**Background**

Offices, schools and shops want paging and background music from the ceiling without running separate audio and mains wiring. We need a round network loudspeaker that sits flush in a ceiling and takes sound and power from a single network cable. It sells in the middle of the market to installation contractors, who fit it from a ladder and often cannot see or reach into the void. We plan 20,000 a year.

We make loudspeakers and installation audio. We have, or regularly buy in, machining, die casting, moulding, sheet-metal and press work, extrusion, joinery, coating, electronics assembly, die-cut goods and loudspeaker winding and assembly.

**Goals**

- One person fits it from below with a cross-head screwdriver, and can take it out again.
- It grips ceiling boards from 6 to 35 mm thick.
- Its front hides the fasteners, comes off by hand without tools, and holds at least five times its own weight.
- Sound covers 65 Hz to 20 kHz, with at least 85 dB at 1 W and 1 m. Listeners sit and walk well to the side of it, not only beneath it.

**Constraints**

- The ceiling hole is 246 mm in diameter, as our contractors' cutters are set. Everything that enters it must have at least 1 mm to spare all round.
- The front covers the cut edge by at least 10 mm and stands no more than 8 mm below the ceiling.
- The void is 210 mm deep, measured from the ceiling's lower face.
- Mass is 3 kg at most.
- A safety wire from the building, with a hook up to 5 mm thick, must be able to carry five times the speaker's weight.
- Supply is IEEE 802.3at through an RJ45 plug: 42.5 to 57 V, 25.5 W at most.
- It works in dry indoor voids up to 40 °C. Large plastic parts exposed to the void are flame-retardant to V-0.

The designer's answer:

**What a 246 mm hole leaves**

The hole sets the layout. I make the collar behind the flange 242 mm across, which leaves 2 mm a side, and keep everything above it within that circle. The flange is 272 mm, so it covers the cut edge by 13 mm, or 11 mm if the speaker sits hard to one side.

The clamps must also live inside the circle while the speaker goes up. I put four at 113.5 mm from the axis. A round can that clears their folded arms could be only about 195 mm across. I make it 189 mm across four flats, one facing each clamp, and let the corners swell to 219 mm. That gives about 11% more section. Inside it is about 32,500 mm² by 149 mm, or 4.8 litres gross and roughly 4 after driver, felt and electronics. Depth behind the ceiling's face is 182 mm, which leaves 28 mm for the safety hook.

The can is 1 mm DC01 steel, powder coated. A moulded can would be lighter, but about 22 W ends up as heat inside a closed box. Steel spreads it over about 0.13 m²; at 8 W/m²K that is a rise of some 20 K. The blank is about 430 mm, twice the body's width, so it takes two draws. The window and the holes are pierced afterwards, and a shallow sunk panel stiffens each flat. The can weighs about 1 kg.

**Gripping a board nobody can see**

Sprung arms are quick, but an arm of 30 mm reach sweeps at least 58° between a 6 and a 35 mm board, so force and reach change with the ceiling. I choose screw-driven dogs. Each is a tight nylon nut with an arm on an M5 x 65 screw. Turning the screw drags the arm round by thread friction until it meets a wall of its slotted tower, 120° from parked. After that it can only run down, 0.8 mm a turn. The foot starts 43 mm above the ceiling's face and stops at 4 mm, when the arm lands on the collar. It reaches 21 mm past the hole's edge.

I rate the screw at 0.4 N m. Thread drag takes 0.1, and the other 0.3 N m, at a friction factor of 0.3 on 5 mm, gives 200 N. The speaker's weight is only 6.5 N a dog, so this force is there to stop buzz. The foot bears on about 14 x 9 mm, or 1.6 MPa if it lies flat; a clamping test must show that plasterboard stands it. With the load at the toe, the cored arm sees 200 N x 22.5 mm / 118 mm³ = 38 MPa, so the dogs are glass-filled nylon. The offset load also bends the screw. A rib in the tower backs the barrel and shares that moment; I estimate 380 MPa in the screw, so it has to be hardened.

Backing the screw off pinches the floor of the tower's cap between the dog and a retainer on the screw's tip. That locks the arm folded for the next trip through the hole.

Frame, flange, deck and towers are one ABS moulding. Die-cast aluminium was the alternative. The part holds about 190 cm³, so it would weigh 0.5 kg instead of 0.2 and use up nearly all of the mass allowance. Slots, bores and reliefs all open along the draw, so the tool needs no slides for them. The price is four separate caps, cemented on.

**Two drivers on one axis**

A tweeter beside the woofer is the simple arrangement. Their centres would be about 100 mm apart, and near a 3 kHz crossover the wavelength is 114 mm. The two would cancel about 35° off axis, where many listeners are. So the tweeter stands on a post from the woofer's pole, in the middle of the cone.

The woofer has a 167 mm pressed steel basket and an 80 x 15 mm ferrite ring. Its 11 mm coil works in a 5 mm top plate, so 3 mm of stroke each way keeps the gap full of wire. The magnetic gap is 1.2 mm, with about 0.3 mm free on each side of the coil. The cone is 0.3 mm polycarbonate, formed hot. Spider and surround are hot-pressed cloth.

The ring between post and cone must be closed, or dust reaches the coil and air leaks between room and can. A corrugated cloth seal does it. The air behind the seal then needs a way out. The clearance between former and pole is only about 24 mm², so I drill four 8 mm vents in the cone, 201 mm² in all, which open into the can.

Foam gaskets close the can, driver and connector plate. Each goes from 3 to 2 mm, with hard stops or standoffs setting the squeeze, so the screws cannot crush it.

**One cable, one removable plate**

Socket, power supply, network receiver and two-channel amplifier share one four-layer board. Only the bare board and the amplifier chip are in the model yet. The board hangs on an aluminium plate that closes a window in the can's back, so the electronics come out without taking the can off the frame. The amplifier loses about 2 W, which goes through a pad and an aluminium block to the plate. Socket and plug sit in a well through the plate, shut off from the can's air by a foam boot. A small hood holds the cable down and has a pin hole for the reset button.

**Front and assembly**

The grille is 0.5 mm perforated steel with a turned rim that centres on the flange. Eight 10 x 3 mm magnets hold it, and it pulls off at an edge to show the clamp screws. I buy magnets, screws, rivets, standoffs, ferrite ring, coil, tweeter, terminal strip and amplifier chip.

The driver is glued up unmagnetised round a gauge and magnetised when finished. Magnets and driver go into the frame, then the can goes on from behind. The harness is drawn out through the window and plugged in, and the plate and hood close it. Dogs, screws, caps and retainers follow, and the grille goes on last.

**Against the brief**

- Hole: met, 2 mm a side with the dogs parked, and 1.4 mm at the small fillet between collar and flange.
- Edge cover and projection: met, at least 11 mm and 5 mm.
- Boards: met, 4 to 42 mm.
- Void: met, 182 mm.
- Mass: met, 2.66 kg of 3, which leaves 0.34 kg for the board's missing parts.
- Fitting from below: every screw the installer turns is cross-head and takes a No. 2 bit. The M3 screws on the board take a No. 1, which in the hood would call for a second bit beside the clamps' No. 2, so I buy the hood's two M3 screws with a No. 2 recess. Met with one screwdriver; the dogs' swing by thread drag, out and back for removal, is to be tested.
- Grille: hides the screws, met. I estimate 3.5 N a magnet, about 17 times the grille's weight against the five asked, and 14 N to lift an edge. Fingers get only a 0.5 mm gap there, so hold and grip are to be tested.
- Safety wire: five times the weight is 130 N. The tab's 6 mm eye takes the hook, and its foot sees 130 N x 9 mm / 19.7 mm³ = 59 MPa, where DC01 may yield from 140. The rivets carry about 140 N each with prying. The whole path isn't shown yet: the can's back sheet and the screws in the ABS need a proof pull.
- Supply: the processor's program limits the amplifier, which could otherwise ask for more than the cable may give. With that limit I estimate 22 W from the cable, against 25.5 W. The power supply has yet to be drawn, then measured from 42.5 to 57 V.
- Level: about 88 dB estimated; to be tested, as is the spread of sound to the side.
- Range: missed at the bottom. In 4 litres I expect resonance near 113 Hz and 65 Hz about 9 dB down, or 79 dB at 1 W. The amplifier's program therefore lifts 65 Hz by 6 dB, to 85 dB, which takes 4 W and, with about 107 cm² of cone and surround moving, 1.5 mm of the 3 mm stroke. At 91 dB the stroke is spent, so the program fades the lift as the level rises. The lift takes more than the 1 W asked, so the buyer must still say whether 85 dB from 4 W will do. Both ends of the range are to be tested.
- Heat at 40 °C: to be tested.
- V-0: met by the material of frame, caps and hood, if its grade is rated at the caps' 1.2 mm. The small nylon dogs and retainers are not rated.
- Price: not costed.

Some weak spots stay open. The bare mesh is 42% open, but 60 µm of powder in the holes brings it to about 38%, which may cost some treble; if it measures so, the holes must grow. Each retainer is a plastic nut held by epoxy, and backing a screw off too hard tends to unscrew it; unless it withstands 0.4 N m, it must become a staked steel nut. The terminal strip is glued to the basket, where rivets would be surer and have to be drawn. The flange may creep under years of clamping, so its sag under 800 N has to be worked out.

design.py (build123d, millimetres) builds the pieces and their assembly, and ends with product, the parts list, where each made piece names the folder of its shop programs. Its other words: bodies: what moves as one, the first standing still; joins: how the copies of a body hold; joints: a tree, each at 0 in the pose drawn; after: joints that move first; holds_by: the pair that keeps a setting, or hand, or load; loose: taken away before the rest moves; stops: copies that meet at the end of a range; couples: gears, screws, belts and cables; cables: drawn only; order: each copy with the way it comes from, and how far; show: about six seconds of the product at work; stands: false if it is held, hung or bolted down; mounted: what a wall, door or bench holds; slings: cloth or cord fast to two bodies; yearly: how many are made in a year; spec: the ratings, loads, sizes and flows of such a product; turn: leaves its place by turning. Part 1 of 2:

FILE: design.py
"""Flush network ceiling speaker. Pieces are built along z, which runs from the room up into the ceiling."""
import math

from build123d import *
from build123d.topology.shape_core import SkipClean


# Grille
GRILLE_D, GRILLE_H, GRILLE_T, GRILLE_EDGE_R = 275, 4.5, 0.5, 3
MESH_HOLE, MESH_PITCH = 2.6, 4  # hexagons across flats
MESH_FIELD_R, MESH_ROW = GRILLE_D / 2 - GRILLE_EDGE_R - GRILLE_T / 2, MESH_PITCH * math.sin(math.pi / 3)
RIM_HOLE, RIM_HOLES, RIM_HOLE_R = 1.8, 200, 135.9  # the mesh ends with one row in the edge's radius
SCRIM_D, SCRIM_T = 268, 0.5
MAGNET_D, MAGNET_T, MAGNET_R, MAGNETS = 10, 3, 128.5, 8

# Baffle frame: z = 0 is the ceiling's face
DRAFT, DEEP_DRAFT = 1, 0.6
GRILLE_Z = -5
MAGNET_Z = GRILLE_Z + GRILLE_T + SCRIM_T
FLANGE_D, FLANGE_T = 272, 3
COLLAR_D, COLLAR_H, COLLAR_WALL = 242, 16.5, 2.5
DECK_Z, DECK_T, OPENING_D = 9.5, 3, 138
BOSS_D, BOSS_H, PILOT_D, PILOT_DEPTH, RIB_T = 7.5, 10, 2.8, 13, 1.6  # for 3.5 mm tapping screws
CAN_SCREW, DRIVER_PCD, SCREW_HOLE = (105, 36), 156, 4
FOAM_T, FOAM_SET, GASKET_W = 3, 2, 5  # gaskets, free and squeezed
STOP_D, STOP_PLAY = 6.5, 0.5  # the screws seat on stops as high as the squeezed foam
DECK_BACK, GASKET_D = DECK_Z + DECK_T, DRIVER_PCD - STOP_D - STOP_PLAY

# Clamps
CLAMPS, CLAMP_R = 4, 113.5
TOWER_D, TOWER_BORE, TOWER_FLAT, TOWER_TOP, SLOT_W = 18, 12.2, 6.5, 69, 10
GUSSET_W, GUSSET_TOP, GUSSET_T = 30, 42, 2.2
GUIDE_W, GUIDE_PLAY = 4, 0.15  # the rib in the tower on which the dog's barrel runs
BRACE_L, BRACE_PITCH, SEAT, SEAT_Z, RELIEF_PLAY = 16, 14, (11, 9), 8, 0.7
CLAMP_SCREW_D, CLAMP_SCREW_L, CLAMP_PITCH, CLAMP_HEAD = 5, 65, 0.8, (8.5, 3.3)  # M5, thread-forming, head as ISO 7048
CLAMP_HOLE, CLAMP_PILOT, LEAD_IN = 5.3, 4.45, 0.5  # the pilot lies at the screw's pitch diameter
DOG_Z, DOG_PARK = 53, 116  # barrel's front; parked so many degrees from straight out
DOG_T, DOG_WALL, BARREL_L, NOSE_D, POCKET_X = 9, 3, 11.5, 8, 8
ARM_FRONT, LEG_IN, LEG_OUT, KNEE, FOOT_Z = 2.5, 15, 26, 6.5, -10
TOE_X, TOE_T, TOE_H = 30.5, 1.5, 6
CAP_WALL, CAP_T, CAP_PLAY, SKIRT, LONG_SKIRT = 1.2, 2, 0.1, 3, 11
CUP_D, CUP_BORE, CUP_FLOOR = 12.4, 9.5, 1.5
RETAINER_D, RETAINER_TOP = 9, 75.5
RETAINER_SLOT, END_PLAY = (1.2, 6.5, 1.5), 0.8
DOG_TRAVEL = DOG_Z + ARM_FRONT - COLLAR_H  # until the arm lands on the collar
RELIEF_Z, CUP_Z = DOG_Z + ARM_FRONT - RELIEF_PLAY, DOG_Z + BARREL_L
RETAINER_Z = CUP_Z + CUP_FLOOR + END_PLAY

# Back can: z = 0 is its flange's front
CAN_T, CAN_H, CAN_FLATS, CAN_CORNERS, CAN_BLEND_R = 1, 150.5, 189, 219, 18
CAN_EDGE_R, CAN_FLARE_R = 7, 4
CAN_FLANGE_D, NOTCH_R, NOTCH_W = 235, 103, 33  # the notches pass the tower caps
PANEL_L, PANEL_W, PANEL_R, PANEL_Z, PANEL_DEPTH, PANEL_SLOPE, PANEL_BLEND_R = 117, 46, 13, 76, 3, 35, 4
WINDOW, WINDOW_R, WINDOW_Y = (124, 94), 4, 8  # the board passes through it
FELT, FELT_R = (100, 80, 10), 5
TAB_W, TAB_T, TAB_FOOT, TAB_H, TAB_R, TAB_EYE, TAB_Y = 36, 2, 18, 17, 3, 6, 87
RIVET_D, RIVET_HOLE, RIVET_PITCH, RIVET_Y = 3, 3.2, 22, 77
CAN_Z = DECK_BACK + FOAM_SET
CAN_BACK = CAN_Z + CAN_H

# Coaxial driver: z = 0 is the basket's front
BASKET_D, BASKET_T, BASKET_BEND_R, BASKET_H, BASKET_HOLE = 167, 1, 3, 38, 32
MOUTH_R, SHELF_OUT, SHELF_IN, SHELF_Z, FLOOR_R = 68, 45, 36.5, 31, 34
VENTS, VENT_D = 10, 25
FERRITE_D, FERRITE_ID, FERRITE_T = 80, 40, 15
PLATE_D, TOP_T, BACK_T, GAP = 76, 5, 5, 1.2
POLE_D, SPIGOT_D, SPIGOT_PLAY, WIRE_HOLE, WIRE_X = 24.9, 20, 0.2, 3.5, 6.8
STAKE_D, STAKE_H = 22, 1
POLE_TAP, M4_CORE, POLE_TAP_DEPTH, POLE_DRILL_DEPTH, POLE_CHAMFER = 4, 3.3, 9, 12, 0.5
FORMER_ID, FORMER_D, FORMER_Z, COIL_D, COIL_L, GLUE_PLAY = 25.5, 25.8, 22, 26.6, 11, 0.1
CONE_D, CONE_T, CONE_LIP, CONE_DEPTH, CONE_BEND_R, NECK_L = 114, 0.3, 4, 23, 1.5, 3
CONE_VENTS, CONE_VENT_D = 4, 8  # under the dust seal
SURROUND_D, SURROUND_T, ROLL_W = 148, 0.5, 12
SPIDER_D, SPIDER_T, WAVES, WAVE_IN, WAVE_H, SPIDER_BEND_R = 86, 0.5, 4, 17, 1.5, 1.5
POST_D, POST_WALL, POST_FLOOR, POST_STEM, POST_FLARE, POST_H, POST_HOLE = 23.5, 2, 3, 24, 7, 41, 4.3
SEAL_T, SEAL_IN, SEAL_OUT, SEAL_LIP, SEAL_Z, SEAL_WAVES = 0.5, 13.5, 33, 3, 12.5, ((20.5, 12), (25, 8))
TWEETER_D, TWEETER_H, DOME_D, DOME_H, LEDGE, TWEETER_TAG = 32, 8, 22, 4, 2, (2.8, 0.5, 4)
STRIP, STRIP_R, TAG, TAG_AT, TAG_FOOT = (20, 24, 1.5), 49.5, (4.8, 0.5, 10), (56, 5), 1  # the tags stand over the middle of a vent
STROKE = (COIL_L - TOP_T) / 2  # each way, with the gap full of coil
BASKET_Z = DECK_Z - FOAM_SET - BASKET_T
MOTOR_Z, STRIP_Z = BASKET_Z + BASKET_H, BASKET_Z + SHELF_Z + BASKET_T
TWEETER_Z = MOTOR_Z - POST_H + TWEETER_H
POLE_L = TOP_T + FERRITE_T
STAKE_STOCK = round(STAKE_H * (STAKE_D / (SPIGOT_D - SPIGOT_PLAY)) ** 2, 2)
NECK_R = (FORMER_D + GLUE_PLAY) / 2
COIL_END = BASKET_H + (TOP_T + COIL_L) / 2
STEM_R, TWEETER_SEAT_R = POST_D / 2 + POST_STEM * math.tan(math.radians(DRAFT)), TWEETER_D / 2 + GLUE_PLAY

# Electronics: z = 0 is the plate's outer face, and z runs into the can
PLATE, PLATE_T, PLATE_R, SPACER_PITCH = (142, 112), 2, 6, (130, 100)
BOARD, BOARD_T, BOARD_R, BOARD_HOLE, BOARD_PITCH = (120, 90), 1.6, 3, 3.2, (110, 80)
STANDOFF_L, CLINCH_HOLE, M3_HOLE, M3_CORE = 8, 4.2, 3.4, 2.5
WELL, WELL_R, BOOT_T = (92, 24), 2, 8  # room for the reset button, the socket and its plug
JACK_X, JACK_PEG, JACK_PEG_X, JACK_PEG_PITCH, BUTTON_X = -22, 3.2, 15.24, 12.7, -37.5  # RJ45 socket, IEC 60603-7
COVER, COVER_H, COVER_WALL, COVER_R, RESET_HOLE = (104, 29), 10, 2, 5, 2.5
LUG_AT, LUG_W, LUG_T, CABLE_D, CABLE_GRIP = (20, 21), 12, 3, 6, 5
HARNESS_AT, HARNESS_PITCH = (40, 24), 2.5  # pins 1 to 4 run toward -x: woofer plus and minus, tweeter minus and plus
CHIP_AT, CHIP, PAD_T, PAD_R = (37, -28), (9.7, 4.4, 1.2), 1.5, 1
SPREADER = (14, 12, 5)
PLATE_BACK = CAN_BACK + FOAM_SET + PLATE_T
SPACER_L = CAN_T + FOAM_SET

UP = (Align.CENTER, Align.CENTER, Align.MIN)
DOWN = (Align.CENTER, Align.CENTER, Align.MAX)
FLIP = Rot(X=180)


def tan(degrees):
    return math.tan(math.radians(degrees))


def polar(r, degrees):
    return r * math.cos(math.radians(degrees)), r * math.sin(math.radians(degrees))


def corners(x_pitch, y_pitch):
    return [(i * x_pitch / 2, j * y_pitch / 2) for i in (-1, 1) for j in (-1, 1)]


HEXAGON = [polar(MESH_HOLE / math.sqrt(3), 30 + 60 * k) for k in range(6)]
CAN_SCREWS = [p for x, y in (CAN_SCREW, CAN_SCREW[::-1]) for p in corners(2 * x, 2 * y)]
DRIVER_SCREWS = [polar(DRIVER_PCD / 2, 45 + 90 * k) for k in range(4)]
MAGNET_PLACES = [polar(MAGNET_R, (k + 0.5) * 360 / MAGNETS) for k in range(MAGNETS)]
PLATE_SCREWS = corners(*SPACER_PITCH)
CAN_STANDOFFS = [(x, WINDOW_Y - y) for x, y in PLATE_SCREWS]
LUGS = [(LUG_AT[0], side * LUG_AT[1]) for side in (-1, 1)]
STANDOFFS = corners(*BOARD_PITCH) + LUGS
RIVETS = [(-RIVET_PITCH / 2, RIVET_Y), (RIVET_PITCH / 2, RIVET_Y)]


def thin_wall(line, t, bend_r):
    """A round shell, t thick behind a line of (r, z) that runs outward."""
    with BuildPart() as shell:
        with BuildSketch(Plane.XZ):
            with BuildLine():
                FilletPolyline(*line, radius=bend_r)
                offset(amount=t, side=Side.LEFT)
            make_face()
        revolve(axis=Axis.Z)
    return shell.part


def drafted(d, length):
    """A boss or core pin, d across at z = 0."""
    with BuildPart() as pin:
        Cone(d / 2, d / 2 - length * tan(DEEP_DRAFT), length, align=UP)
    return pin.part


def ring(outer_d, inner_d, t):
    with BuildPart() as flat:
        Cylinder(outer_d / 2, t, align=UP)
        Hole(inner_d / 2)
    return flat.part


def mesh_rows():
    """The grille's hole centres, row by row, in a 60 degree stagger."""
    n = int(GRILLE_D / 2 / MESH_ROW)
    rows = [[((i + j % 2 / 2) * MESH_PITCH, j * MESH_ROW) for i in range(-n, n + 1)] for j in range(-n, n + 1)]
    return [kept for row in rows if (kept := [p for p in row if math.hypot(*p) < MESH_FIELD_R - (MESH_HOLE + GRILLE_T) / 2])]


def make_grille():
    r = GRILLE_D / 2
    with BuildPart() as rim:
        add(thin_wall([(MESH_FIELD_R, 0), (r, 0), (r, GRILLE_H)], GRILLE_T, GRILLE_EDGE_R))
        with BuildSketch(), PolarLocations(RIM_HOLE_R, RIM_HOLES, 180 / RIM_HOLES):
            RegularPolygon(RIM_HOLE / 2, 6, major_radius=False, rotation=30)
        extrude(amount=GRILLE_H, mode=Mode.SUBTRACT)
    rows, bands = mesh_rows(), []
    borders = [-r, *(row[0][1] - MESH_ROW / 2 for row in rows[1:]), r]
    for row, low, high in zip(rows, borders, borders[1:]):  # the field, one band to each row of holes
        band = Circle(MESH_FIELD_R) & Pos(0, (low + high) / 2) * Rectangle(GRILLE_D, high - low)
        holes = [Wire.make_polygon([Vector(p) + Vector(corner) for corner in HEXAGON]) for p in row]
        bands.append(Solid.extrude(Face(band.wire(), holes), (0, 0, GRILLE_T)))
    with SkipClean():
        return rim.part.fuse(*bands, glue=True)


def make_scrim():
    with BuildPart() as scrim:
        Cylinder(SCRIM_D / 2, SCRIM_T, align=UP)
    return scrim.part


def tower_outline(grow=0):
    """The tower's D shape at its foot, about its screw; x points away from the can."""
    with BuildSketch() as outline:
        Circle(TOWER_D / 2 + grow)
        split(bisect_by=Plane.YZ.offset(TOWER_FLAT + grow), keep=Keep.BOTTOM)
    return outline.sketch


def tower():
    """A slotted tube: the tall wall stops the dog's swing, the relief in the other lets it fold in, and the rib backs it against tipping."""
    with BuildPart() as tube:
        for stage in (((DECK_BACK, GUSSET_W), (GUSSET_TOP, TOWER_D)), ((GUSSET_TOP, 0), (TOWER_TOP, 0))):
            for z, gussets in stage:
                lean = (z - DECK_BACK) * tan(DEEP_DRAFT)
                with BuildSketch(Plane.XY.offset(z)):
                    add(tower_outline(-lean))
                    if gussets:
                        Rectangle(GUSSET_T - 2 * lean, gussets)
            loft(ruled=True)
        with BuildSketch(Plane.XY.offset(DECK_BACK)):
            Circle(TOWER_BORE / 2)
        extrude(amount=TOWER_TOP - DECK_BACK, taper=-DEEP_DRAFT, mode=Mode.SUBTRACT)
        with BuildSketch(Plane.XY.offset(DECK_BACK)):
            Rectangle(TOWER_D, SLOT_W, align=(Align.MIN, Align.CENTER))
        extrude(amount=TOWER_TOP - DECK_BACK, taper=-DEEP_DRAFT, mode=Mode.SUBTRACT)
        with BuildSketch(Plane.XY.offset(DECK_BACK)):
            Rectangle((TOWER_D + TOWER_BORE) / 4, GUIDE_W, align=(Align.MAX, Align.CENTER))
            Circle(DOG_T / 2 + GUIDE_PLAY, mode=Mode.SUBTRACT)
        extrude(amount=RELIEF_Z - RELIEF_PLAY - DECK_BACK, taper=DEEP_DRAFT)
        with BuildSketch(Plane.XY.offset(RELIEF_Z).rotated((0, 0, -DOG_PARK))):
            with Locations((0, -DOG_T / 2)):
                Rectangle(TOWER_D, TOWER_D, align=Align.MIN)
        extrude(amount=TOWER_TOP - DOG_Z, taper=-DEEP_DRAFT, mode=Mode.SUBTRACT)
    return tube.part


def make_baffle_frame():
    outer, lean = COLLAR_D / 2, tan(DRAFT)
    inner = outer - COLLAR_WALL
    with BuildPart() as frame:
        with BuildSketch(Plane.XZ) as section:
            Polygon((inner + FLANGE_T * lean, -FLANGE_T), (FLANGE_D / 2, -FLANGE_T), (FLANGE_D / 2, 0), (outer, 0),
                    (outer - COLLAR_H * lean, COLLAR_H), (inner, COLLAR_H), (inner - DECK_T * lean, DECK_BACK),
                    (OPENING_D / 2, DECK_BACK), (OPENING_D / 2, DECK_Z), (inner - DECK_Z * lean, DECK_Z), align=None)
            fillet([v for v in section.vertices() if (v.X, v.Y) in ((FLANGE_D / 2, -FLANGE_T), (outer, 0))], 0.6)
        revolve(axis=Axis.Z)
        with BuildSketch(Plane.XY.offset(DECK_Z)), PolarLocations(inner + 1, CLAMPS):  # seats for the clamp screws' heads
            Rectangle(*SEAT, align=(Align.MAX, Align.CENTER))
        extrude(amount=SEAT_Z - DECK_Z, taper=DRAFT)
        with PolarLocations(CLAMP_R, CLAMPS):
            add(tower())
            Cylinder(CLAMP_HOLE / 2, DECK_BACK, align=UP, mode=Mode.SUBTRACT)
        with BuildSketch(Plane.XY.offset(DECK_Z)):  # ribs tie the can's bosses to the collar
            for x, y in CAN_SCREWS:
                with Locations(Rot(Z=math.degrees(math.atan2(y, x))) * Pos(math.hypot(x, y))):
                    Rectangle(inner + 1 - math.hypot(x, y), RIB_T, align=(Align.MIN, Align.CENTER))
        extrude(amount=-BOSS_H / 2, taper=DRAFT)
        with BuildSketch(Plane.XY.offset(DECK_Z)):  # two braces under each tower carry the clamp's pinch to the flange
            with PolarLocations(inner + 1, CLAMPS), Locations((0, -BRACE_PITCH / 2), (0, BRACE_PITCH / 2)):
                Rectangle(BRACE_L, GUSSET_T, align=(Align.MAX, Align.CENTER))
        extrude(amount=-DECK_Z - FLANGE_T / 2, taper=DRAFT)
        for mouths in ([Pos(*p, DECK_BACK) * FLIP for p in CAN_SCREWS], [Pos(*p, DECK_Z) for p in DRIVER_SCREWS]):
            with Locations(*mouths):
                add(drafted(BOSS_D, DECK_T + BOSS_H))
                Cylinder(STOP_D / 2, FOAM_SET, align=DOWN)
                with Locations((0, 0, -FOAM_SET)):
                    add(drafted(PILOT_D, PILOT_DEPTH), mode=Mode.SUBTRACT)
        with Locations((0, 0, MAGNET_Z)), Locations(*MAGNET_PLACES):
            Cylinder(MAGNET_D / 2 + GLUE_PLAY, MAGNET_T, align=UP, mode=Mode.SUBTRACT)
    return frame.part


def pilot(depth):
    """The hole in which a clamp screw forms its own thread, with a lead-in at z = 0."""
    with BuildPart() as pin:
        Cylinder(CLAMP_PILOT / 2, depth, align=UP)
        Cone(CLAMP_PILOT / 2 + LEAD_IN, CLAMP_PILOT / 2, LEAD_IN, align=UP)
    return pin.part


def make_dog():
    """The clamp arm, pointing along +x; z = 0 is its barrel's front."""
    side = [(0, ARM_FRONT), (LEG_IN, ARM_FRONT), (LEG_IN, FOOT_Z), (TOE_X, FOOT_Z), (TOE_X, FOOT_Z + TOE_T),
            (LEG_OUT, FOOT_Z + TOE_H), (LEG_OUT, BARREL_L - KNEE), (LEG_OUT - KNEE, BARREL_L), (0, BARREL_L)]
    with BuildPart() as dog:
        with BuildSketch(Plane.XZ) as outline:
            Polygon(*side, align=None)
            fillet([v for v in outline.vertices() if v.X == LEG_IN], 1.5)
            fillet([v for v in outline.vertices() if v.Y > ARM_FRONT + 1 and v.X > LEG_IN], 5)
        extrude(amount=DOG_T / 2, both=True, taper=DRAFT)
        with Locations((0, 0, ARM_FRONT)):
            Cylinder(DOG_T / 2, BARREL_L - ARM_FRONT, align=UP)
        Cylinder(NOSE_D / 2, ARM_FRONT, align=UP)
        with BuildSketch(Plane.XZ.offset(DOG_T / 2)) as pocket:  # cored from the side that faces the can
            add(outline.sketch_local)
            offset(amount=-DOG_WALL)
            Rectangle(2 * POCKET_X, 2 * BARREL_L, mode=Mode.SUBTRACT)
            fillet([v for v in pocket.vertices() if abs(v.X - POCKET_X) < 0.01], DOG_WALL / 3)
        extrude(amount=DOG_WALL - DOG_T, taper=DRAFT, mode=Mode.SUBTRACT)
        add(pilot(BARREL_L), mode=Mode.SUBTRACT)  # the formed thread drags the dog round
    return dog.part


def cap_body():
    """The cap's outside, before it is hollowed; z = 0 is the tower's top."""
    shrunk = (TOWER_TOP - LONG_SKIRT - DECK_BACK) * tan(DEEP_DRAFT)
    with BuildPart() as body:
        with BuildSketch(Plane.XY.offset(-LONG_SKIRT)) as outline:
            add(tower_outline(CAP_PLAY + CAP_WALL - shrunk))
            fillet([v for v in outline.vertices() if v.X > 0], 2.5)
        extrude(amount=LONG_SKIRT + CAP_T, taper=DEEP_DRAFT)
        fillet(body.edges().group_by(Axis.Z)[-1], 0.8)
    return body.part


def make_tower_cap():
    """Backing the screw off pinches the cup's floor between dog and retainer, which locks the dog parked."""
    cup_z = CUP_Z - TOWER_TOP
    shrunk = (TOWER_TOP - LONG_SKIRT - DECK_BACK) * tan(DEEP_DRAFT)
    with BuildPart() as cap:
        add(cap_body())
        with BuildSketch(Plane.XY.offset(-LONG_SKIRT)):
            add(tower_outline(CAP_PLAY - shrunk))
        extrude(amount=LONG_SKIRT, taper=DEEP_DRAFT, mode=Mode.SUBTRACT)
        with BuildSketch(Plane.XY.offset(-SKIRT)), Locations((0, SLOT_W / 2)):  # the skirt is long only over the tall wall
            Rectangle(2 * TOWER_D, TOWER_D, align=(Align.CENTER, Align.MAX))
        extrude(amount=-LONG_SKIRT, taper=-3 * DRAFT, mode=Mode.SUBTRACT)
        with BuildSketch():
            Circle(CUP_D / 2)
        extrude(amount=cup_z, taper=DRAFT)
        with BuildSketch():  # a web ties the cup to the skirt
            Rectangle(TOWER_FLAT, NOSE_D, align=(Align.MIN, Align.CENTER))
        extrude(amount=-SKIRT, taper=DRAFT)
        with BuildSketch(Plane.XY.offset(cup_z + CUP_FLOOR)):
            Circle(CUP_BORE / 2)
        extrude(amount=CAP_T - cup_z, taper=-DRAFT, mode=Mode.SUBTRACT)
        Hole(CLAMP_HOLE / 2)
    return cap.part


def make_screw_retainer():
    """A slotted cap nut, glued and screwed home on the screw's tip, which sets the end play; z = 0 is its mouth."""
    height = RETAINER_TOP - RETAINER_Z
    with BuildPart() as retainer:
        add(drafted(RETAINER_D, height))
        fillet(retainer.edges().sort_by(Axis.Z)[-1], 0.6)
        add(pilot(SEAT_Z + CLAMP_SCREW_L - RETAINER_Z), mode=Mode.SUBTRACT)
        with Locations((0, 0, height)):
            Box(*RETAINER_SLOT, align=DOWN, mode=Mode.SUBTRACT)
    return retainer.part


def can_outline(inset=0):
    with BuildSketch() as outline:
        Rectangle(CAN_FLATS - 2 * inset, CAN_FLATS - 2 * inset)
        Circle(CAN_CORNERS / 2 - inset, mode=Mode.INTERSECT)
        fillet(outline.vertices(), CAN_BLEND_R - inset)
    return outline.sketch


def flange_outline():
    """The can's flange and its gasket, notched for the towers."""
    with BuildSketch() as outline:
        Circle(CAN_FLANGE_D / 2)
        with PolarLocations(NOTCH_R + NOTCH_W / 2, CLAMPS):
            RectangleRounded(NOTCH_W, NOTCH_W, 3, mode=Mode.SUBTRACT)
        fillet([v for v in outline.vertices() if math.hypot(v.X, v.Y) > CAN_FLANGE_D / 2 - 1], 2)
    return outline.sketch

def can_body(inset, panels):
    """All that lies inside the can's outer (inset 0) or inner face, with the flare to its flange."""
    with BuildPart() as body:
        with BuildSketch(Plane.XY.offset(CAN_T - inset)):
            Circle(COLLAR_D / 2)
        extrude(amount=-2 * CAN_T)
        with BuildSketch(Plane.XY.offset(CAN_T - inset)):
            add(can_outline(inset))
        extrude(amount=CAN_H - CAN_T)
        levels = body.edges().filter_by(lambda e: e.length < CAN_FLATS).group_by(Axis.Z)
        fillet(levels[-1], CAN_EDGE_R - inset)
        fillet(levels[-3], CAN_FLARE_R + inset)
        shrink = inset * tan(PANEL_SLOPE / 2)
        for k in range(CLAMPS * panels):
            flat = Plane(Rot(Z=k * 360 / CLAMPS) * Pos(CAN_FLATS / 2 - inset, 0, PANEL_Z) * Rot(Y=90))
            with BuildSketch(flat):
                RectangleRounded(PANEL_L + 2 * shrink, PANEL_W + 2 * shrink, PANEL_R + shrink)
            extrude(amount=-PANEL_DEPTH, taper=90 - PANEL_SLOPE, mode=Mode.SUBTRACT)
            floor, *_, brim = body.edges(Select.LAST).group_by(Axis(flat.origin, flat.z_dir))
            fillet(floor, PANEL_BLEND_R + inset)
            fillet(brim, PANEL_BLEND_R + CAN_T - inset)
    return body.part

def make_back_can(panels=True):
    with BuildPart() as can:
        add(can_body(0, panels))
        add(can_body(CAN_T, panels), mode=Mode.SUBTRACT)
        with BuildSketch():
            add(flange_outline())
        extrude(amount=CAN_H, mode=Mode.INTERSECT)
        with BuildSketch(), Locations(*CAN_SCREWS):
            Circle(SCREW_HOLE / 2)
        extrude(amount=CAN_T, mode=Mode.SUBTRACT)
        with BuildSketch(Plane.XY.offset(CAN_H)):
            with Locations((0, WINDOW_Y)):
                RectangleRounded(*WINDOW, WINDOW_R)
            with Locations(*CAN_STANDOFFS):
                Circle(CLINCH_HOLE / 2)
            with Locations(*RIVETS):
                Circle(RIVET_HOLE / 2)
        extrude(amount=-CAN_T, mode=Mode.SUBTRACT)
    return can.part


def make_can_gasket():
    with BuildPart() as gasket:
        with BuildSketch():
            add(flange_outline())
            add(can_outline(-CAN_FLARE_R), mode=Mode.SUBTRACT)
            with Locations(*CAN_SCREWS):
                Circle((STOP_D + STOP_PLAY) / 2, mode=Mode.SUBTRACT)
        extrude(amount=FOAM_T)
    return gasket.part


def make_damping_pad():
    with BuildPart() as pad:
        with BuildSketch():
            RectangleRounded(*FELT[:2], FELT_R)
        extrude(amount=FELT[2])
    return pad.part


def make_safety_tab():
    """An eye for the safety wire; z = 0 is the can's back, y = 0 the upright's outer face."""
    with BuildPart() as tab:
        with BuildSketch(Plane.YZ):
            with BuildLine():
                FilletPolyline((-TAB_FOOT, 0), (0, 0), (0, TAB_H), radius=2 * TAB_T)
                offset(amount=TAB_T, side=Side.LEFT)
            make_face()
        extrude(amount=TAB_W / 2, both=True)
        fillet(tab.edges().filter_by(Axis.Y).group_by(Axis.Z)[-1] + tab.edges().filter_by(Axis.Z).group_by(Axis.Y)[0], TAB_R)
        with Locations(*[(x, y - TAB_Y) for x, y in RIVETS]):
            Hole(RIVET_HOLE / 2)
        with Locations(Plane.XZ * Pos(0, TAB_H - TAB_EYE)):
            Hole(TAB_EYE / 2)
    return tab.part


def basket_line(inner_r, outer_r):
    floor_z = BASKET_H - BASKET_T
    return [(inner_r, floor_z), (FLOOR_R, floor_z), (SHELF_IN, SHELF_Z), (SHELF_OUT, SHELF_Z), (MOUTH_R, 0), (outer_r, 0)]


def vent_planes(count=VENTS, inner=(SHELF_OUT, SHELF_Z), outer=(MOUTH_R, 0)):
    """The middle of each vent, square to a conical wall between two points of (r, z): the basket's, or the cone's."""
    (r0, z0), (r1, z1) = inner, outer
    slope = math.degrees(math.atan2(z0 - z1, r1 - r0))
    return [Plane(Rot(Z=k * 360 / count) * Pos((r0 + r1) / 2, 0, (z0 + z1) / 2) * Rot(Y=slope)) for k in range(count)]


def make_basket():
    with BuildPart() as basket:
        add(thin_wall(basket_line(BASKET_HOLE / 2, BASKET_D / 2), BASKET_T, BASKET_BEND_R))
        with Locations(*vent_planes()):
            Cylinder(VENT_D / 2, 10 * BASKET_T, mode=Mode.SUBTRACT)
        with Locations(*DRIVER_SCREWS):
            Hole(SCREW_HOLE / 2)
    return basket.part


def make_driver_gasket():
    """It lies inside the four stops."""
    return ring(GASKET_D, GASKET_D - 2 * GASKET_W, FOAM_T)


def make_top_plate():
    return ring(PLATE_D, POLE_D + 2 * GAP, TOP_T)


def make_back_plate():
    return ring(PLATE_D, SPIGOT_D, BACK_T)


def make_pole_core(staked=True):
    """z = 0 is its front, level with the top plate. The spigot's end is upset over the back plate."""
    with BuildPart() as pole:
        Cylinder(POLE_D / 2, POLE_L, align=UP)
        chamfer(pole.edges().sort_by(Axis.Z)[0], POLE_CHAMFER)
        Cylinder((SPIGOT_D - SPIGOT_PLAY) / 2, POLE_L + BACK_T, align=UP)
        with Locations((0, 0, POLE_L + BACK_T)):
            Cylinder(*((STAKE_D / 2, STAKE_H) if staked else ((SPIGOT_D - SPIGOT_PLAY) / 2, STAKE_STOCK)), align=UP)
        Cylinder(POLE_TAP / 2, POLE_TAP_DEPTH, align=UP, mode=Mode.SUBTRACT)
        Cylinder(M4_CORE / 2, POLE_DRILL_DEPTH, align=UP, mode=Mode.SUBTRACT)
        with Locations((WIRE_X, 0)):  # the tweeter's leads pass here
            Hole(WIRE_HOLE / 2)
    return pole.part


def make_voice_coil():
    with BuildPart() as coil:
        with Locations((0, 0, FORMER_Z)):
            Cylinder(FORMER_D / 2, COIL_END - FORMER_Z, align=UP)
        with Locations((0, 0, COIL_END)):
            Cylinder(COIL_D / 2, COIL_L, align=DOWN)
        Cylinder(FORMER_ID / 2, COIL_END, align=UP, mode=Mode.SUBTRACT)
    return coil.part


# Neck, a ledge for the dust seal, and a lip for the surround
CONE_LINE = [(NECK_R, CONE_DEPTH + NECK_L), (NECK_R + NECK_L * tan(2 * DRAFT), CONE_DEPTH), (SEAL_OUT - SEAL_LIP - 1, SEAL_Z), (SEAL_OUT + 1, SEAL_Z),
             (CONE_D / 2 - CONE_LIP - 1, 0), (CONE_D / 2, 0)]
CONE_VENT_PLANES = vent_planes(CONE_VENTS, *CONE_LINE[1:3])


def make_cone():
    """Its vents let the air behind the dust seal breathe into the can."""
    with BuildPart() as cone:
        add(thin_wall(CONE_LINE, CONE_T, CONE_BEND_R))
        with Locations(*CONE_VENT_PLANES):
            Cylinder(CONE_VENT_D / 2, 10 * CONE_T, mode=Mode.SUBTRACT)
    return cone.part


def make_surround():
    """A half roll between two flat lands; z = 0 is the glued side."""
    middle = (CONE_D + ROLL_W) / 2 - SURROUND_T / 2
    with BuildPart() as surround:
        with BuildSketch(Plane.XZ):
            with Locations((CONE_D / 2 - CONE_LIP, 0)):
                Rectangle((SURROUND_D - CONE_D) / 2 + CONE_LIP, SURROUND_T, align=(Align.MIN, Align.MAX))
            with Locations((middle, 0)):
                Circle(ROLL_W / 2)
                Circle(ROLL_W / 2 - SURROUND_T, mode=Mode.SUBTRACT)
            split(bisect_by=Plane.XZ)
        revolve(axis=Axis.Z)
    return surround.part


def spider_line(inner_r, outer_r):
    step = (SHELF_IN - WAVE_IN) / (2 * WAVES)
    waves = [(WAVE_IN + k * step, -SPIDER_T - k % 2 * WAVE_H) for k in range(2 * WAVES + 1)]
    return [(inner_r, -SPIDER_T), *waves, (outer_r, -SPIDER_T)]


def make_spider():
    """Corrugated cloth; z = 0 is the basket's shelf."""
    return thin_wall(spider_line(NECK_R, SPIDER_D / 2), SPIDER_T, SPIDER_BEND_R)


def make_tweeter_post():
    """z = 0 stands on the pole; the cup opens toward -z."""
    lean, seat_r, seat_z, flare_z = tan(DRAFT), TWEETER_SEAT_R, TWEETER_H - POST_H, -POST_STEM - POST_FLARE
    with BuildPart() as post:
        with BuildSketch(Plane.XZ):
            Polygon((0, 0), (POST_D / 2, 0), (STEM_R, -POST_STEM), (seat_r + POST_WALL, flare_z),
                    (seat_r + POST_WALL + (POST_H + flare_z) * lean, -POST_H), (seat_r + TWEETER_H * lean, -POST_H), (seat_r, seat_z),
                    (seat_r - LEDGE, seat_z), (seat_r - LEDGE - 0.1, flare_z + 1.5), (STEM_R - POST_WALL, 1 - POST_STEM),
                    (POST_D / 2 - POST_WALL, -POST_FLOOR), (0, -POST_FLOOR), align=None)
        revolve(axis=Axis.Z)
        Hole(POST_HOLE / 2)
        with Locations((WIRE_X, 0)):
            Hole(WIRE_HOLE / 2)
    return post.part


def make_dust_seal():
    """A corrugated ring from the post's flare to the cone: it shuts the coil's gap off from the room."""
    on_post = [(r, BASKET_H - POST_STEM - POST_FLARE * (r - STEM_R) / (TWEETER_SEAT_R + POST_WALL - STEM_R)) for r in (SEAL_IN, SEAL_IN + SEAL_LIP)]
    on_cone = [(r, SEAL_Z - SEAL_T) for r in (SEAL_OUT - SEAL_LIP, SEAL_OUT)]
    return thin_wall([*on_post, *SEAL_WAVES, *on_cone], SEAL_T, SPIDER_BEND_R)


def make_tweeter():
    """z = 0 is its back, with two solder tags."""
    with BuildPart() as tweeter:
        Cylinder(TWEETER_D / 2, TWEETER_H, align=DOWN)
        with BuildSketch(Plane.XZ):
            with Locations((0, -TWEETER_H)):
                Ellipse(DOME_D / 2, DOME_H)
            split(bisect_by=Plane.YZ)
        revolve(axis=Axis.Z)
        with Locations((0, -WIRE_X), (0, WIRE_X)):
            Box(*TWEETER_TAG, align=UP)
    return tweeter.part


def make_terminal_strip():
    with BuildPart() as strip:
        Box(*STRIP, align=UP)
        with Locations((TAG_AT[0] - STRIP_R, 0)), GridLocations(0, 2 * TAG_AT[1], 1, 2):
            Box(*TAG, mode=Mode.SUBTRACT)
    return strip.part


def make_connector_plate():
    with BuildPart() as plate:
        with BuildSketch():
            RectangleRounded(*PLATE, PLATE_R)
            RectangleRounded(*WELL, WELL_R, mode=Mode.SUBTRACT)
            with Locations(*STANDOFFS):
                Circle(CLINCH_HOLE / 2, mode=Mode.SUBTRACT)
            with Locations(*PLATE_SCREWS, CHIP_AT):
                Circle(M3_HOLE / 2, mode=Mode.SUBTRACT)
        extrude(amount=PLATE_T)
    return plate.part


def make_plate_gasket():
    with BuildPart() as gasket:
        with BuildSketch():
            RectangleRounded(*PLATE, PLATE_R)
            RectangleRounded(*WINDOW, WINDOW_R, mode=Mode.SUBTRACT)
            with Locations(*PLATE_SCREWS):
                Circle((CLINCH_HOLE + STOP_PLAY) / 2, mode=Mode.SUBTRACT)
        extrude(amount=FOAM_T)
    return gasket.part


def make_socket_boot():
    """Squeezed between board and plate, it shuts the socket's well off from the air in the can."""
    with BuildPart() as boot:
        with BuildSketch():
            RectangleRounded(*(side + BOOT_T for side in WELL), WELL_R + BOOT_T / 2)
            RectangleRounded(*WELL, WELL_R, mode=Mode.SUBTRACT)
        extrude(amount=BOOT_T)
    return boot.part


def make_socket_cover():
    """A hood over the well; z = 0 lies on the plate. The arch at its +x end clamps the cable on the plate."""
    with BuildPart() as cover:
        with BuildSketch():
            RectangleRounded(*COVER, COVER_R)
        extrude(amount=COVER_H, taper=DRAFT)
        fillet(cover.edges().group_by(Axis.Z)[-1], COVER_WALL)
        with BuildSketch(), Locations((LUG_AT[0], 0)):
            SlotCenterToCenter(2 * LUG_AT[1], LUG_W, rotation=90)
        extrude(amount=LUG_T, taper=DRAFT)
        with BuildSketch():
            RectangleRounded(*(side - 2 * COVER_WALL for side in COVER), COVER_R - COVER_WALL)
        extrude(amount=COVER_H - COVER_WALL, taper=DRAFT, mode=Mode.SUBTRACT)
        with BuildSketch(Plane.YZ):
            Ellipse(CABLE_D * 2 / 3, CABLE_GRIP)
        extrude(amount=COVER[0], mode=Mode.SUBTRACT)
        with Locations(*LUGS):
            Hole(M3_HOLE / 2)
        with Locations((BUTTON_X, 0)):  # a pin reaches the reset button
            Hole(RESET_HOLE / 2)
    return cover.part


def make_main_board():
    with BuildPart() as board:
        with BuildSketch():
            RectangleRounded(*BOARD, BOARD_R)
            with Locations(*STANDOFFS):
                Circle(BOARD_HOLE / 2, mode=Mode.SUBTRACT)
            with Locations((JACK_X + JACK_PEG_X, 0)), GridLocations(0, JACK_PEG_PITCH, 1, 2):
                Circle(JACK_PEG / 2, mode=Mode.SUBTRACT)
        extrude(amount=BOARD_T)
    return board.part


def make_heat_spreader():
    """z = 0 lies on the connector plate; the pad on its top meets the board behind the amplifier's thermal vias."""
    with BuildPart() as spreader:
        Box(*SPREADER, align=UP)
        Hole(3 / 2)
    return spreader.part


def make_thermal_pad():
    with BuildPart() as pad:
        with BuildSketch():
            RectangleRounded(*SPREADER[:2], PAD_R)
        extrude(amount=PAD_T)
    return pad.part


def block(size):
    with BuildPart() as plain:
        Box(*size, align=UP)
    return plain.part


def pan_screw(d, length, head_d, head_h, point=0):
    """A cross-recessed pan head screw: z = 0 under the head, the shank toward -z."""
    with BuildPart() as screw:
        Cylinder(head_d / 2, head_h, align=UP)
        fillet(screw.edges().sort_by(Axis.Z)[-1], head_h / 2)
        Cylinder(d / 2, length - point, align=DOWN)
        if point:
            with Locations((0, 0, point - length)):
                Cone(d / 10, d / 2, point, align=DOWN)
        with Locations((0, 0, head_h)), PolarLocations(0, 2, angular_range=180):
            Box(head_d / 2, d / 5, head_h * 0.6, align=DOWN, mode=Mode.SUBTRACT)
    return screw.part


def make_rivet():
    grip = CAN_T + TAB_T
    with BuildPart() as rivet:
        Cylinder(RIVET_D / 2, grip, align=DOWN)
        with Locations(Pos(), Pos(Z=-grip) * Rot(X=180)):
            Cylinder(2.6, 1.8, align=UP)
        fillet([rivet.edges().sort_by(Axis.Z)[k] for k in (0, -1)], 1.7)
    return rivet.part


def make_magnet():
    with BuildPart() as magnet:
        Cylinder(MAGNET_D / 2, MAGNET_T, align=UP)
    return magnet.part


POSE = Location((-GRILLE_Z, 0, GRILLE_D / 2), (0, 90, 0))
TOWERS = [POSE * Rot(Z=k * 360 / CLAMPS) * Pos(CLAMP_R) for k in range(CLAMPS)]


def at(z, x=0, y=0):
    return POSE * Pos(x, y, z)


def on_plate(z, x=0, y=0):
    return at(PLATE_BACK, 0, WINDOW_Y) * FLIP * Pos(x, y, z)


if __name__ == "__main__":
    dog, cap, pad, magnet, rivet = make_dog(), make_tower_cap(), make_damping_pad(), make_magnet(), make_rivet()
    retainer, tag, standoff, spacer = make_screw_retainer(), block(TAG), ring(CLINCH_HOLE, 3, STANDOFF_L), ring(CLINCH_HOLE, 3, SPACER_L)
    clamp_screw, post_screw = pan_screw(CLAMP_SCREW_D, CLAMP_SCREW_L, *CLAMP_HEAD), pan_screw(POLE_TAP, 10, 8, 3.1)
    tapping_screw, m3_screw, plate_screw = pan_screw(3.5, 13, 6.6, 2.9, 2.8), pan_screw(3, 6, 5.6, 2.4), pan_screw(3, 5, 5.6, 2.4)
    cover_screw = pan_screw(3, 6, 5.5, 2)  # takes the same bit as the clamp screws
    assembly = Compound(children=[
        at(0) * make_baffle_frame(),  # Baffle frame-1
        at(GRILLE_Z) * make_grille(),  # Grille-1
        at(GRILLE_Z + GRILLE_T) * make_scrim(),  # Scrim-1
        *[at(MAGNET_Z, *p) * magnet for p in MAGNET_PLACES],  # Grille magnet
        *[t * Pos(Z=DOG_Z) * Rot(Z=-DOG_PARK) * dog for t in TOWERS],  # Dog
        *[t * Pos(Z=SEAT_Z) * FLIP * clamp_screw for t in TOWERS],  # Clamp screw
        *[t * Pos(Z=TOWER_TOP) * cap for t in TOWERS],  # Tower cap
        *[t * Pos(Z=RETAINER_Z) * retainer for t in TOWERS],  # Screw retainer
        at(BASKET_Z + BASKET_T) * make_driver_gasket(),  # Driver gasket-1
        at(BASKET_Z) * make_basket(),  # Basket-1
        at(MOTOR_Z) * make_top_plate(),  # Top plate-1
        at(MOTOR_Z + TOP_T) * ring(FERRITE_D, FERRITE_ID, FERRITE_T),  # Ring magnet-1
        at(MOTOR_Z + POLE_L) * make_back_plate(),  # Back plate-1
        at(MOTOR_Z) * make_pole_core(),  # Pole core-1
        at(BASKET_Z) * make_voice_coil(),  # Voice coil-1
        at(BASKET_Z + SHELF_Z) * make_spider(),  # Spider-1
        at(BASKET_Z) * make_cone(),  # Cone-1
        at(BASKET_Z) * make_surround(),  # Surround-1
        at(STRIP_Z, STRIP_R) * make_terminal_strip(),  # Terminal strip-1
        *[at(STRIP_Z - TAG_FOOT, TAG_AT[0], side * TAG_AT[1]) * tag for side in (-1, 1)],  # Terminal tag
        at(MOTOR_Z) * make_tweeter_post(),  # Tweeter post-1
        at(BASKET_Z) * make_dust_seal(),  # Dust seal-1
        at(MOTOR_Z - POST_FLOOR) * FLIP * post_screw,  # Post screw-1
        at(TWEETER_Z) * make_tweeter(),  # Tweeter-1
        *[at(BASKET_Z, *p) * FLIP * tapping_screw for p in DRIVER_SCREWS],  # Tapping screw
        at(CAN_Z - FOAM_T) * make_can_gasket(),  # Can gasket-1
        at(CAN_Z) * make_back_can(),  # Back can-1
        *[at(CAN_Z + CAN_T, *p) * tapping_screw for p in CAN_SCREWS],  # Tapping screw
        *[at(CAN_Z + PANEL_Z) * Rot(Z=90 * k) * Pos(CAN_FLATS / 2 - PANEL_DEPTH - CAN_T) * Rot(Y=-90) * pad for k in range(4)],  # Damping pad
        at(CAN_BACK, 0, TAB_Y) * make_safety_tab(),  # Safety tab-1
        *[at(CAN_BACK + TAB_T, *p) * rivet for p in RIVETS],  # Rivet
        *[at(CAN_BACK - CAN_T, *p) * spacer for p in CAN_STANDOFFS],  # Short standoff
        on_plate(PLATE_T - (FOAM_T - FOAM_SET) / 2) * make_plate_gasket(),  # Plate gasket-1
        on_plate(0) * make_connector_plate(),  # Connector plate-1
        *[on_plate(0, *p) * standoff for p in STANDOFFS],  # Standoff
        on_plate(PLATE_T, *CHIP_AT) * make_heat_spreader(),  # Heat spreader-1
        on_plate(PLATE_T + SPREADER[2], *CHIP_AT) * make_thermal_pad(),  # Thermal pad-1
        on_plate((PLATE_T + STANDOFF_L - BOOT_T) / 2) * make_socket_boot(),  # Socket boot-1
        on_plate(STANDOFF_L) * make_main_board(),  # Main board-1
        on_plate(STANDOFF_L + BOARD_T, *CHIP_AT) * block(CHIP),  # Amplifier chip-1
        *[on_plate(STANDOFF_L + BOARD_T, *p) * m3_screw for p in STANDOFFS],  # Machine screw
        on_plate(0, *CHIP_AT) * FLIP * m3_screw,  # Machine screw
        *[on_plate(0, *p) * FLIP * plate_screw for p in PLATE_SCREWS],  # Plate screw
        on_plate(0) * FLIP * make_socket_cover(),  # Socket cover-1
        *[on_plate(-LUG_T, *p) * FLIP * cover_screw for p in LUGS],  # Cover screw
    ])


def point(z, x=0, y=0):
    return list(at(z, x, y).position)


def copies(name, first, last):
    return [f"{name}-{k}" for k in range(first, last + 1)]


def made(name, material, finish, **more):
    return {name: {"folder": name.lower().replace(" ", "_"), "material": material, "finish": finish, **more}}


def put(names, way, travel):
    return {"put": [names] if isinstance(names, str) else names, "from": way, "travel": travel}


def lead(colour, d, *stations, end="frame"):
    """A wire through stations of (z, x, y, direction)."""
    bodies = ["frame"] * (len(stations) - 1) + [end]
    return {"d": d, "finish": colour, "through": [[body, point(*place), way] for body, (*place, way) in zip(bodies, stations)]}

def harness(pin):
    """From the board's plug forward in a loop, which lets the plate lie beside the can's window while it is plugged in."""
    x, y, z = HARNESS_AT[0] - (pin - 2.5) * HARNESS_PITCH, WINDOW_Y - HARNESS_AT[1], PLATE_BACK - STANDOFF_L - BOARD_T
    r = BOARD[1] / 2
    return ((z - 5, x, y, FRONT), (z - 30 - 2 * pin, 0, -r, INWARD), (z - 40 - 2 * pin, -r, 0, [0, 1, 0]), (z - 50 - 2 * pin, 0, r, OUTWARD))


FRONT, BACK, INWARD, OUTWARD = [-1, 0, 0], [1, 0, 0], [0, 0, 1], [0, 0, -1]
TAG_Z = STRIP_Z - TAG_FOOT

# The four leads are soldered at the drivers and run in one foam sleeve; glue in the pole's hole holds and shields the tweeter's pair.
WIRING = [cable for pin, side, colour in ((1, -1, "red plastic"), (2, 1, "black plastic")) for cable in (
    lead(colour, 1.6, *harness(pin), (TAG_Z + TAG[2], TAG_AT[0], side * TAG_AT[1], FRONT)),
    lead("copper", 0.8, (TAG_Z, TAG_AT[0], side * TAG_AT[1], FRONT), (BASKET_Z + SHELF_Z / 2, SHELF_OUT, side * TAG_AT[1], INWARD),
         (BASKET_Z + CONE_DEPTH + NECK_L + 1, *polar(FORMER_D / 2, side * 20), INWARD), end="cone"),
    lead(colour, 1.2, *harness(5 - pin), *((z, WIRE_X, side * 0.7, FRONT) for z in (MOTOR_Z + POLE_L + BACK_T + 5, MOTOR_Z - 3 * POST_FLOOR)),
         (TWEETER_Z + TWEETER_TAG[2], 0, side * WIRE_X, FRONT)))]
EACH = range(1, CLAMPS + 1)
# The dog swings until its arm meets the lip of the tall wall.
DOG_SWING = round(DOG_PARK + math.degrees(math.acos(DOG_T / 2 / math.hypot(TOWER_FLAT, SLOT_W / 2)) - math.atan2(TOWER_FLAT, SLOT_W / 2)), 1)
CONE_LIMIT = BASKET_H - BASKET_T - SHELF_Z
SCREW_TURN = DOG_TRAVEL / CLAMP_PITCH * 360
CLAMP_FORCE = 200  # newtons on each dog at the rated 0.4 N m on its screw, of which the formed thread's drag takes 0.1

product = {
    "name": "Network ceiling speaker",
    "yearly": 20000,
    "pieces": {
        **made("Baffle frame", "ABS V0", "#1c1c1f plastic"),
        **made("Grille", "steel DC01", "#d9dadd paint"),
        **made("Scrim", "fabric", "#d0d1d4 fabric"),
        **made("Dog", "PA6-GF30", "#232325 plastic"),
        **made("Tower cap", "ABS V0", "#1c1c1f plastic"),
        **made("Screw retainer", "PA6-GF30", "#232325 plastic"),
        **made("Back can", "steel DC01", "#1e1f23 paint"),
        **made("Can gasket", "foam", "black foam"),  # all foam is closed-cell and self-adhesive
        **made("Driver gasket", "foam", "black foam"),
        **made("Plate gasket", "foam", "black foam"),
        **made("Damping pad", "felt", "white felt"),
        **made("Safety tab", "steel DC01", "zinc steel"),
        **made("Basket", "steel DC01", "zinc steel"),
        **made("Top plate", "steel DC01", "zinc steel"),
        **made("Back plate", "steel DC01", "zinc steel"),
        **made("Pole core", "mild steel S235", "zinc steel", set=True, threads=[{"male": False, "d": POLE_TAP, "pitch": 0.7, "from": [0, 0, 0], "to": [0, 0, POLE_TAP_DEPTH]}]),
        **made("Cone", "PC", "dark grey plastic"),
        **made("Surround", "fabric", "black fabric"),  # cloth sealed with latex
        **made("Spider", "fabric", "#c8962d fabric"),  # cloth stiffened with phenolic resin
        **made("Dust seal", "fabric", "black fabric"),  # cloth sealed with latex
        **made("Tweeter post", "PA6-GF30", "#232325 plastic"),
        **made("Connector plate", "aluminium 5052-H32", "aluminium"),
        **made("Heat spreader", "aluminium 6063-T6", "aluminium"),
        **made("Thermal pad", "silicone", "grey rubber"),  # a soft, ceramic-filled gap pad
        **made("Socket boot", "foam", "black foam"),
        **made("Socket cover", "ABS V0", "#1c1c1f plastic"),
        **made("Main board", "FR4", "green"),
        "Grille magnet": {"bought": f"MAGNET {MAGNET_D}x{MAGNET_T}"},
        "Clamp screw": {"bought": f"hardened thread-forming cheese head screw M{CLAMP_SCREW_D} x {CLAMP_SCREW_L}, cross recess", "material": "steel", "finish": "blackened steel",
                        "threads": [{"male": True, "d": CLAMP_SCREW_D, "pitch": -CLAMP_PITCH, "from": [0, 0, 0], "to": [0, 0, -CLAMP_SCREW_L]}]},
        "Tapping screw": {"bought": "TAPPING 3.5x13", "finish": "blackened steel"},
        "Machine screw": {"bought": "ISO7045 M3x6"},
        "Cover screw": {"bought": "machine screw M3 x 6, cross recess No. 2", "material": "steel", "finish": "zinc steel",
                        "threads": [{"male": True, "d": 3, "pitch": 0.5, "from": [0, 0, 0], "to": [0, 0, -6]}]},
        "Plate screw": {"bought": "ISO7045 M3x5"},
        "Post screw": {"bought": "ISO7045 M4x10"},
        "Rivet": {"bought": f"RIVET {RIVET_D}x{CAN_T + TAB_T}"},
        "Short standoff": {"bought": f"STANDOFF M3x{SPACER_L}"},
        "Standoff": {"bought": f"STANDOFF M3x{STANDOFF_L}"},
        "Ring magnet": {"bought": f"ferrite ring magnet {FERRITE_D} x {FERRITE_ID} x {FERRITE_T}, unmagnetised", "material": "hard ferrite", "finish": "blackened grey ferrite", "grams": 275},
        "Voice coil": {"bought": "voice coil 25.5 mm, 8 ohm, 40 W, on a polyimide former", "material": "copper", "finish": "copper", "grams": 3},
        "Tweeter": {"bought": "dome tweeter 22 mm, 8 ohm, 15 W", "material": "ABS", "finish": "black plastic", "grams": 28},
        "Terminal strip": {"bought": "loudspeaker terminal strip, 2 tags", "material": "phenolic laminate", "finish": "brown plastic"},
        "Terminal tag": {"bought": "loudspeaker terminal strip, 2 tags", "material": "brass", "finish": "tin"},
        "Amplifier chip": {"bought": "class-D amplifier chip TAS5805M, 2 W loss", "material": "epoxy", "finish": "black plastic", "grams": 0.2},
    },
    "bodies": {
        "frame": ["Baffle frame-1"],
        "grille": ["Grille-1", "Scrim-1"],
        "cone": ["Cone-1", "Voice coil-1"],
        **{f"dog {k}": [f"Dog-{k}"] for k in EACH},
        **{f"screw {k}": [f"Clamp screw-{k}", f"Screw retainer-{k}"] for k in EACH},
    },
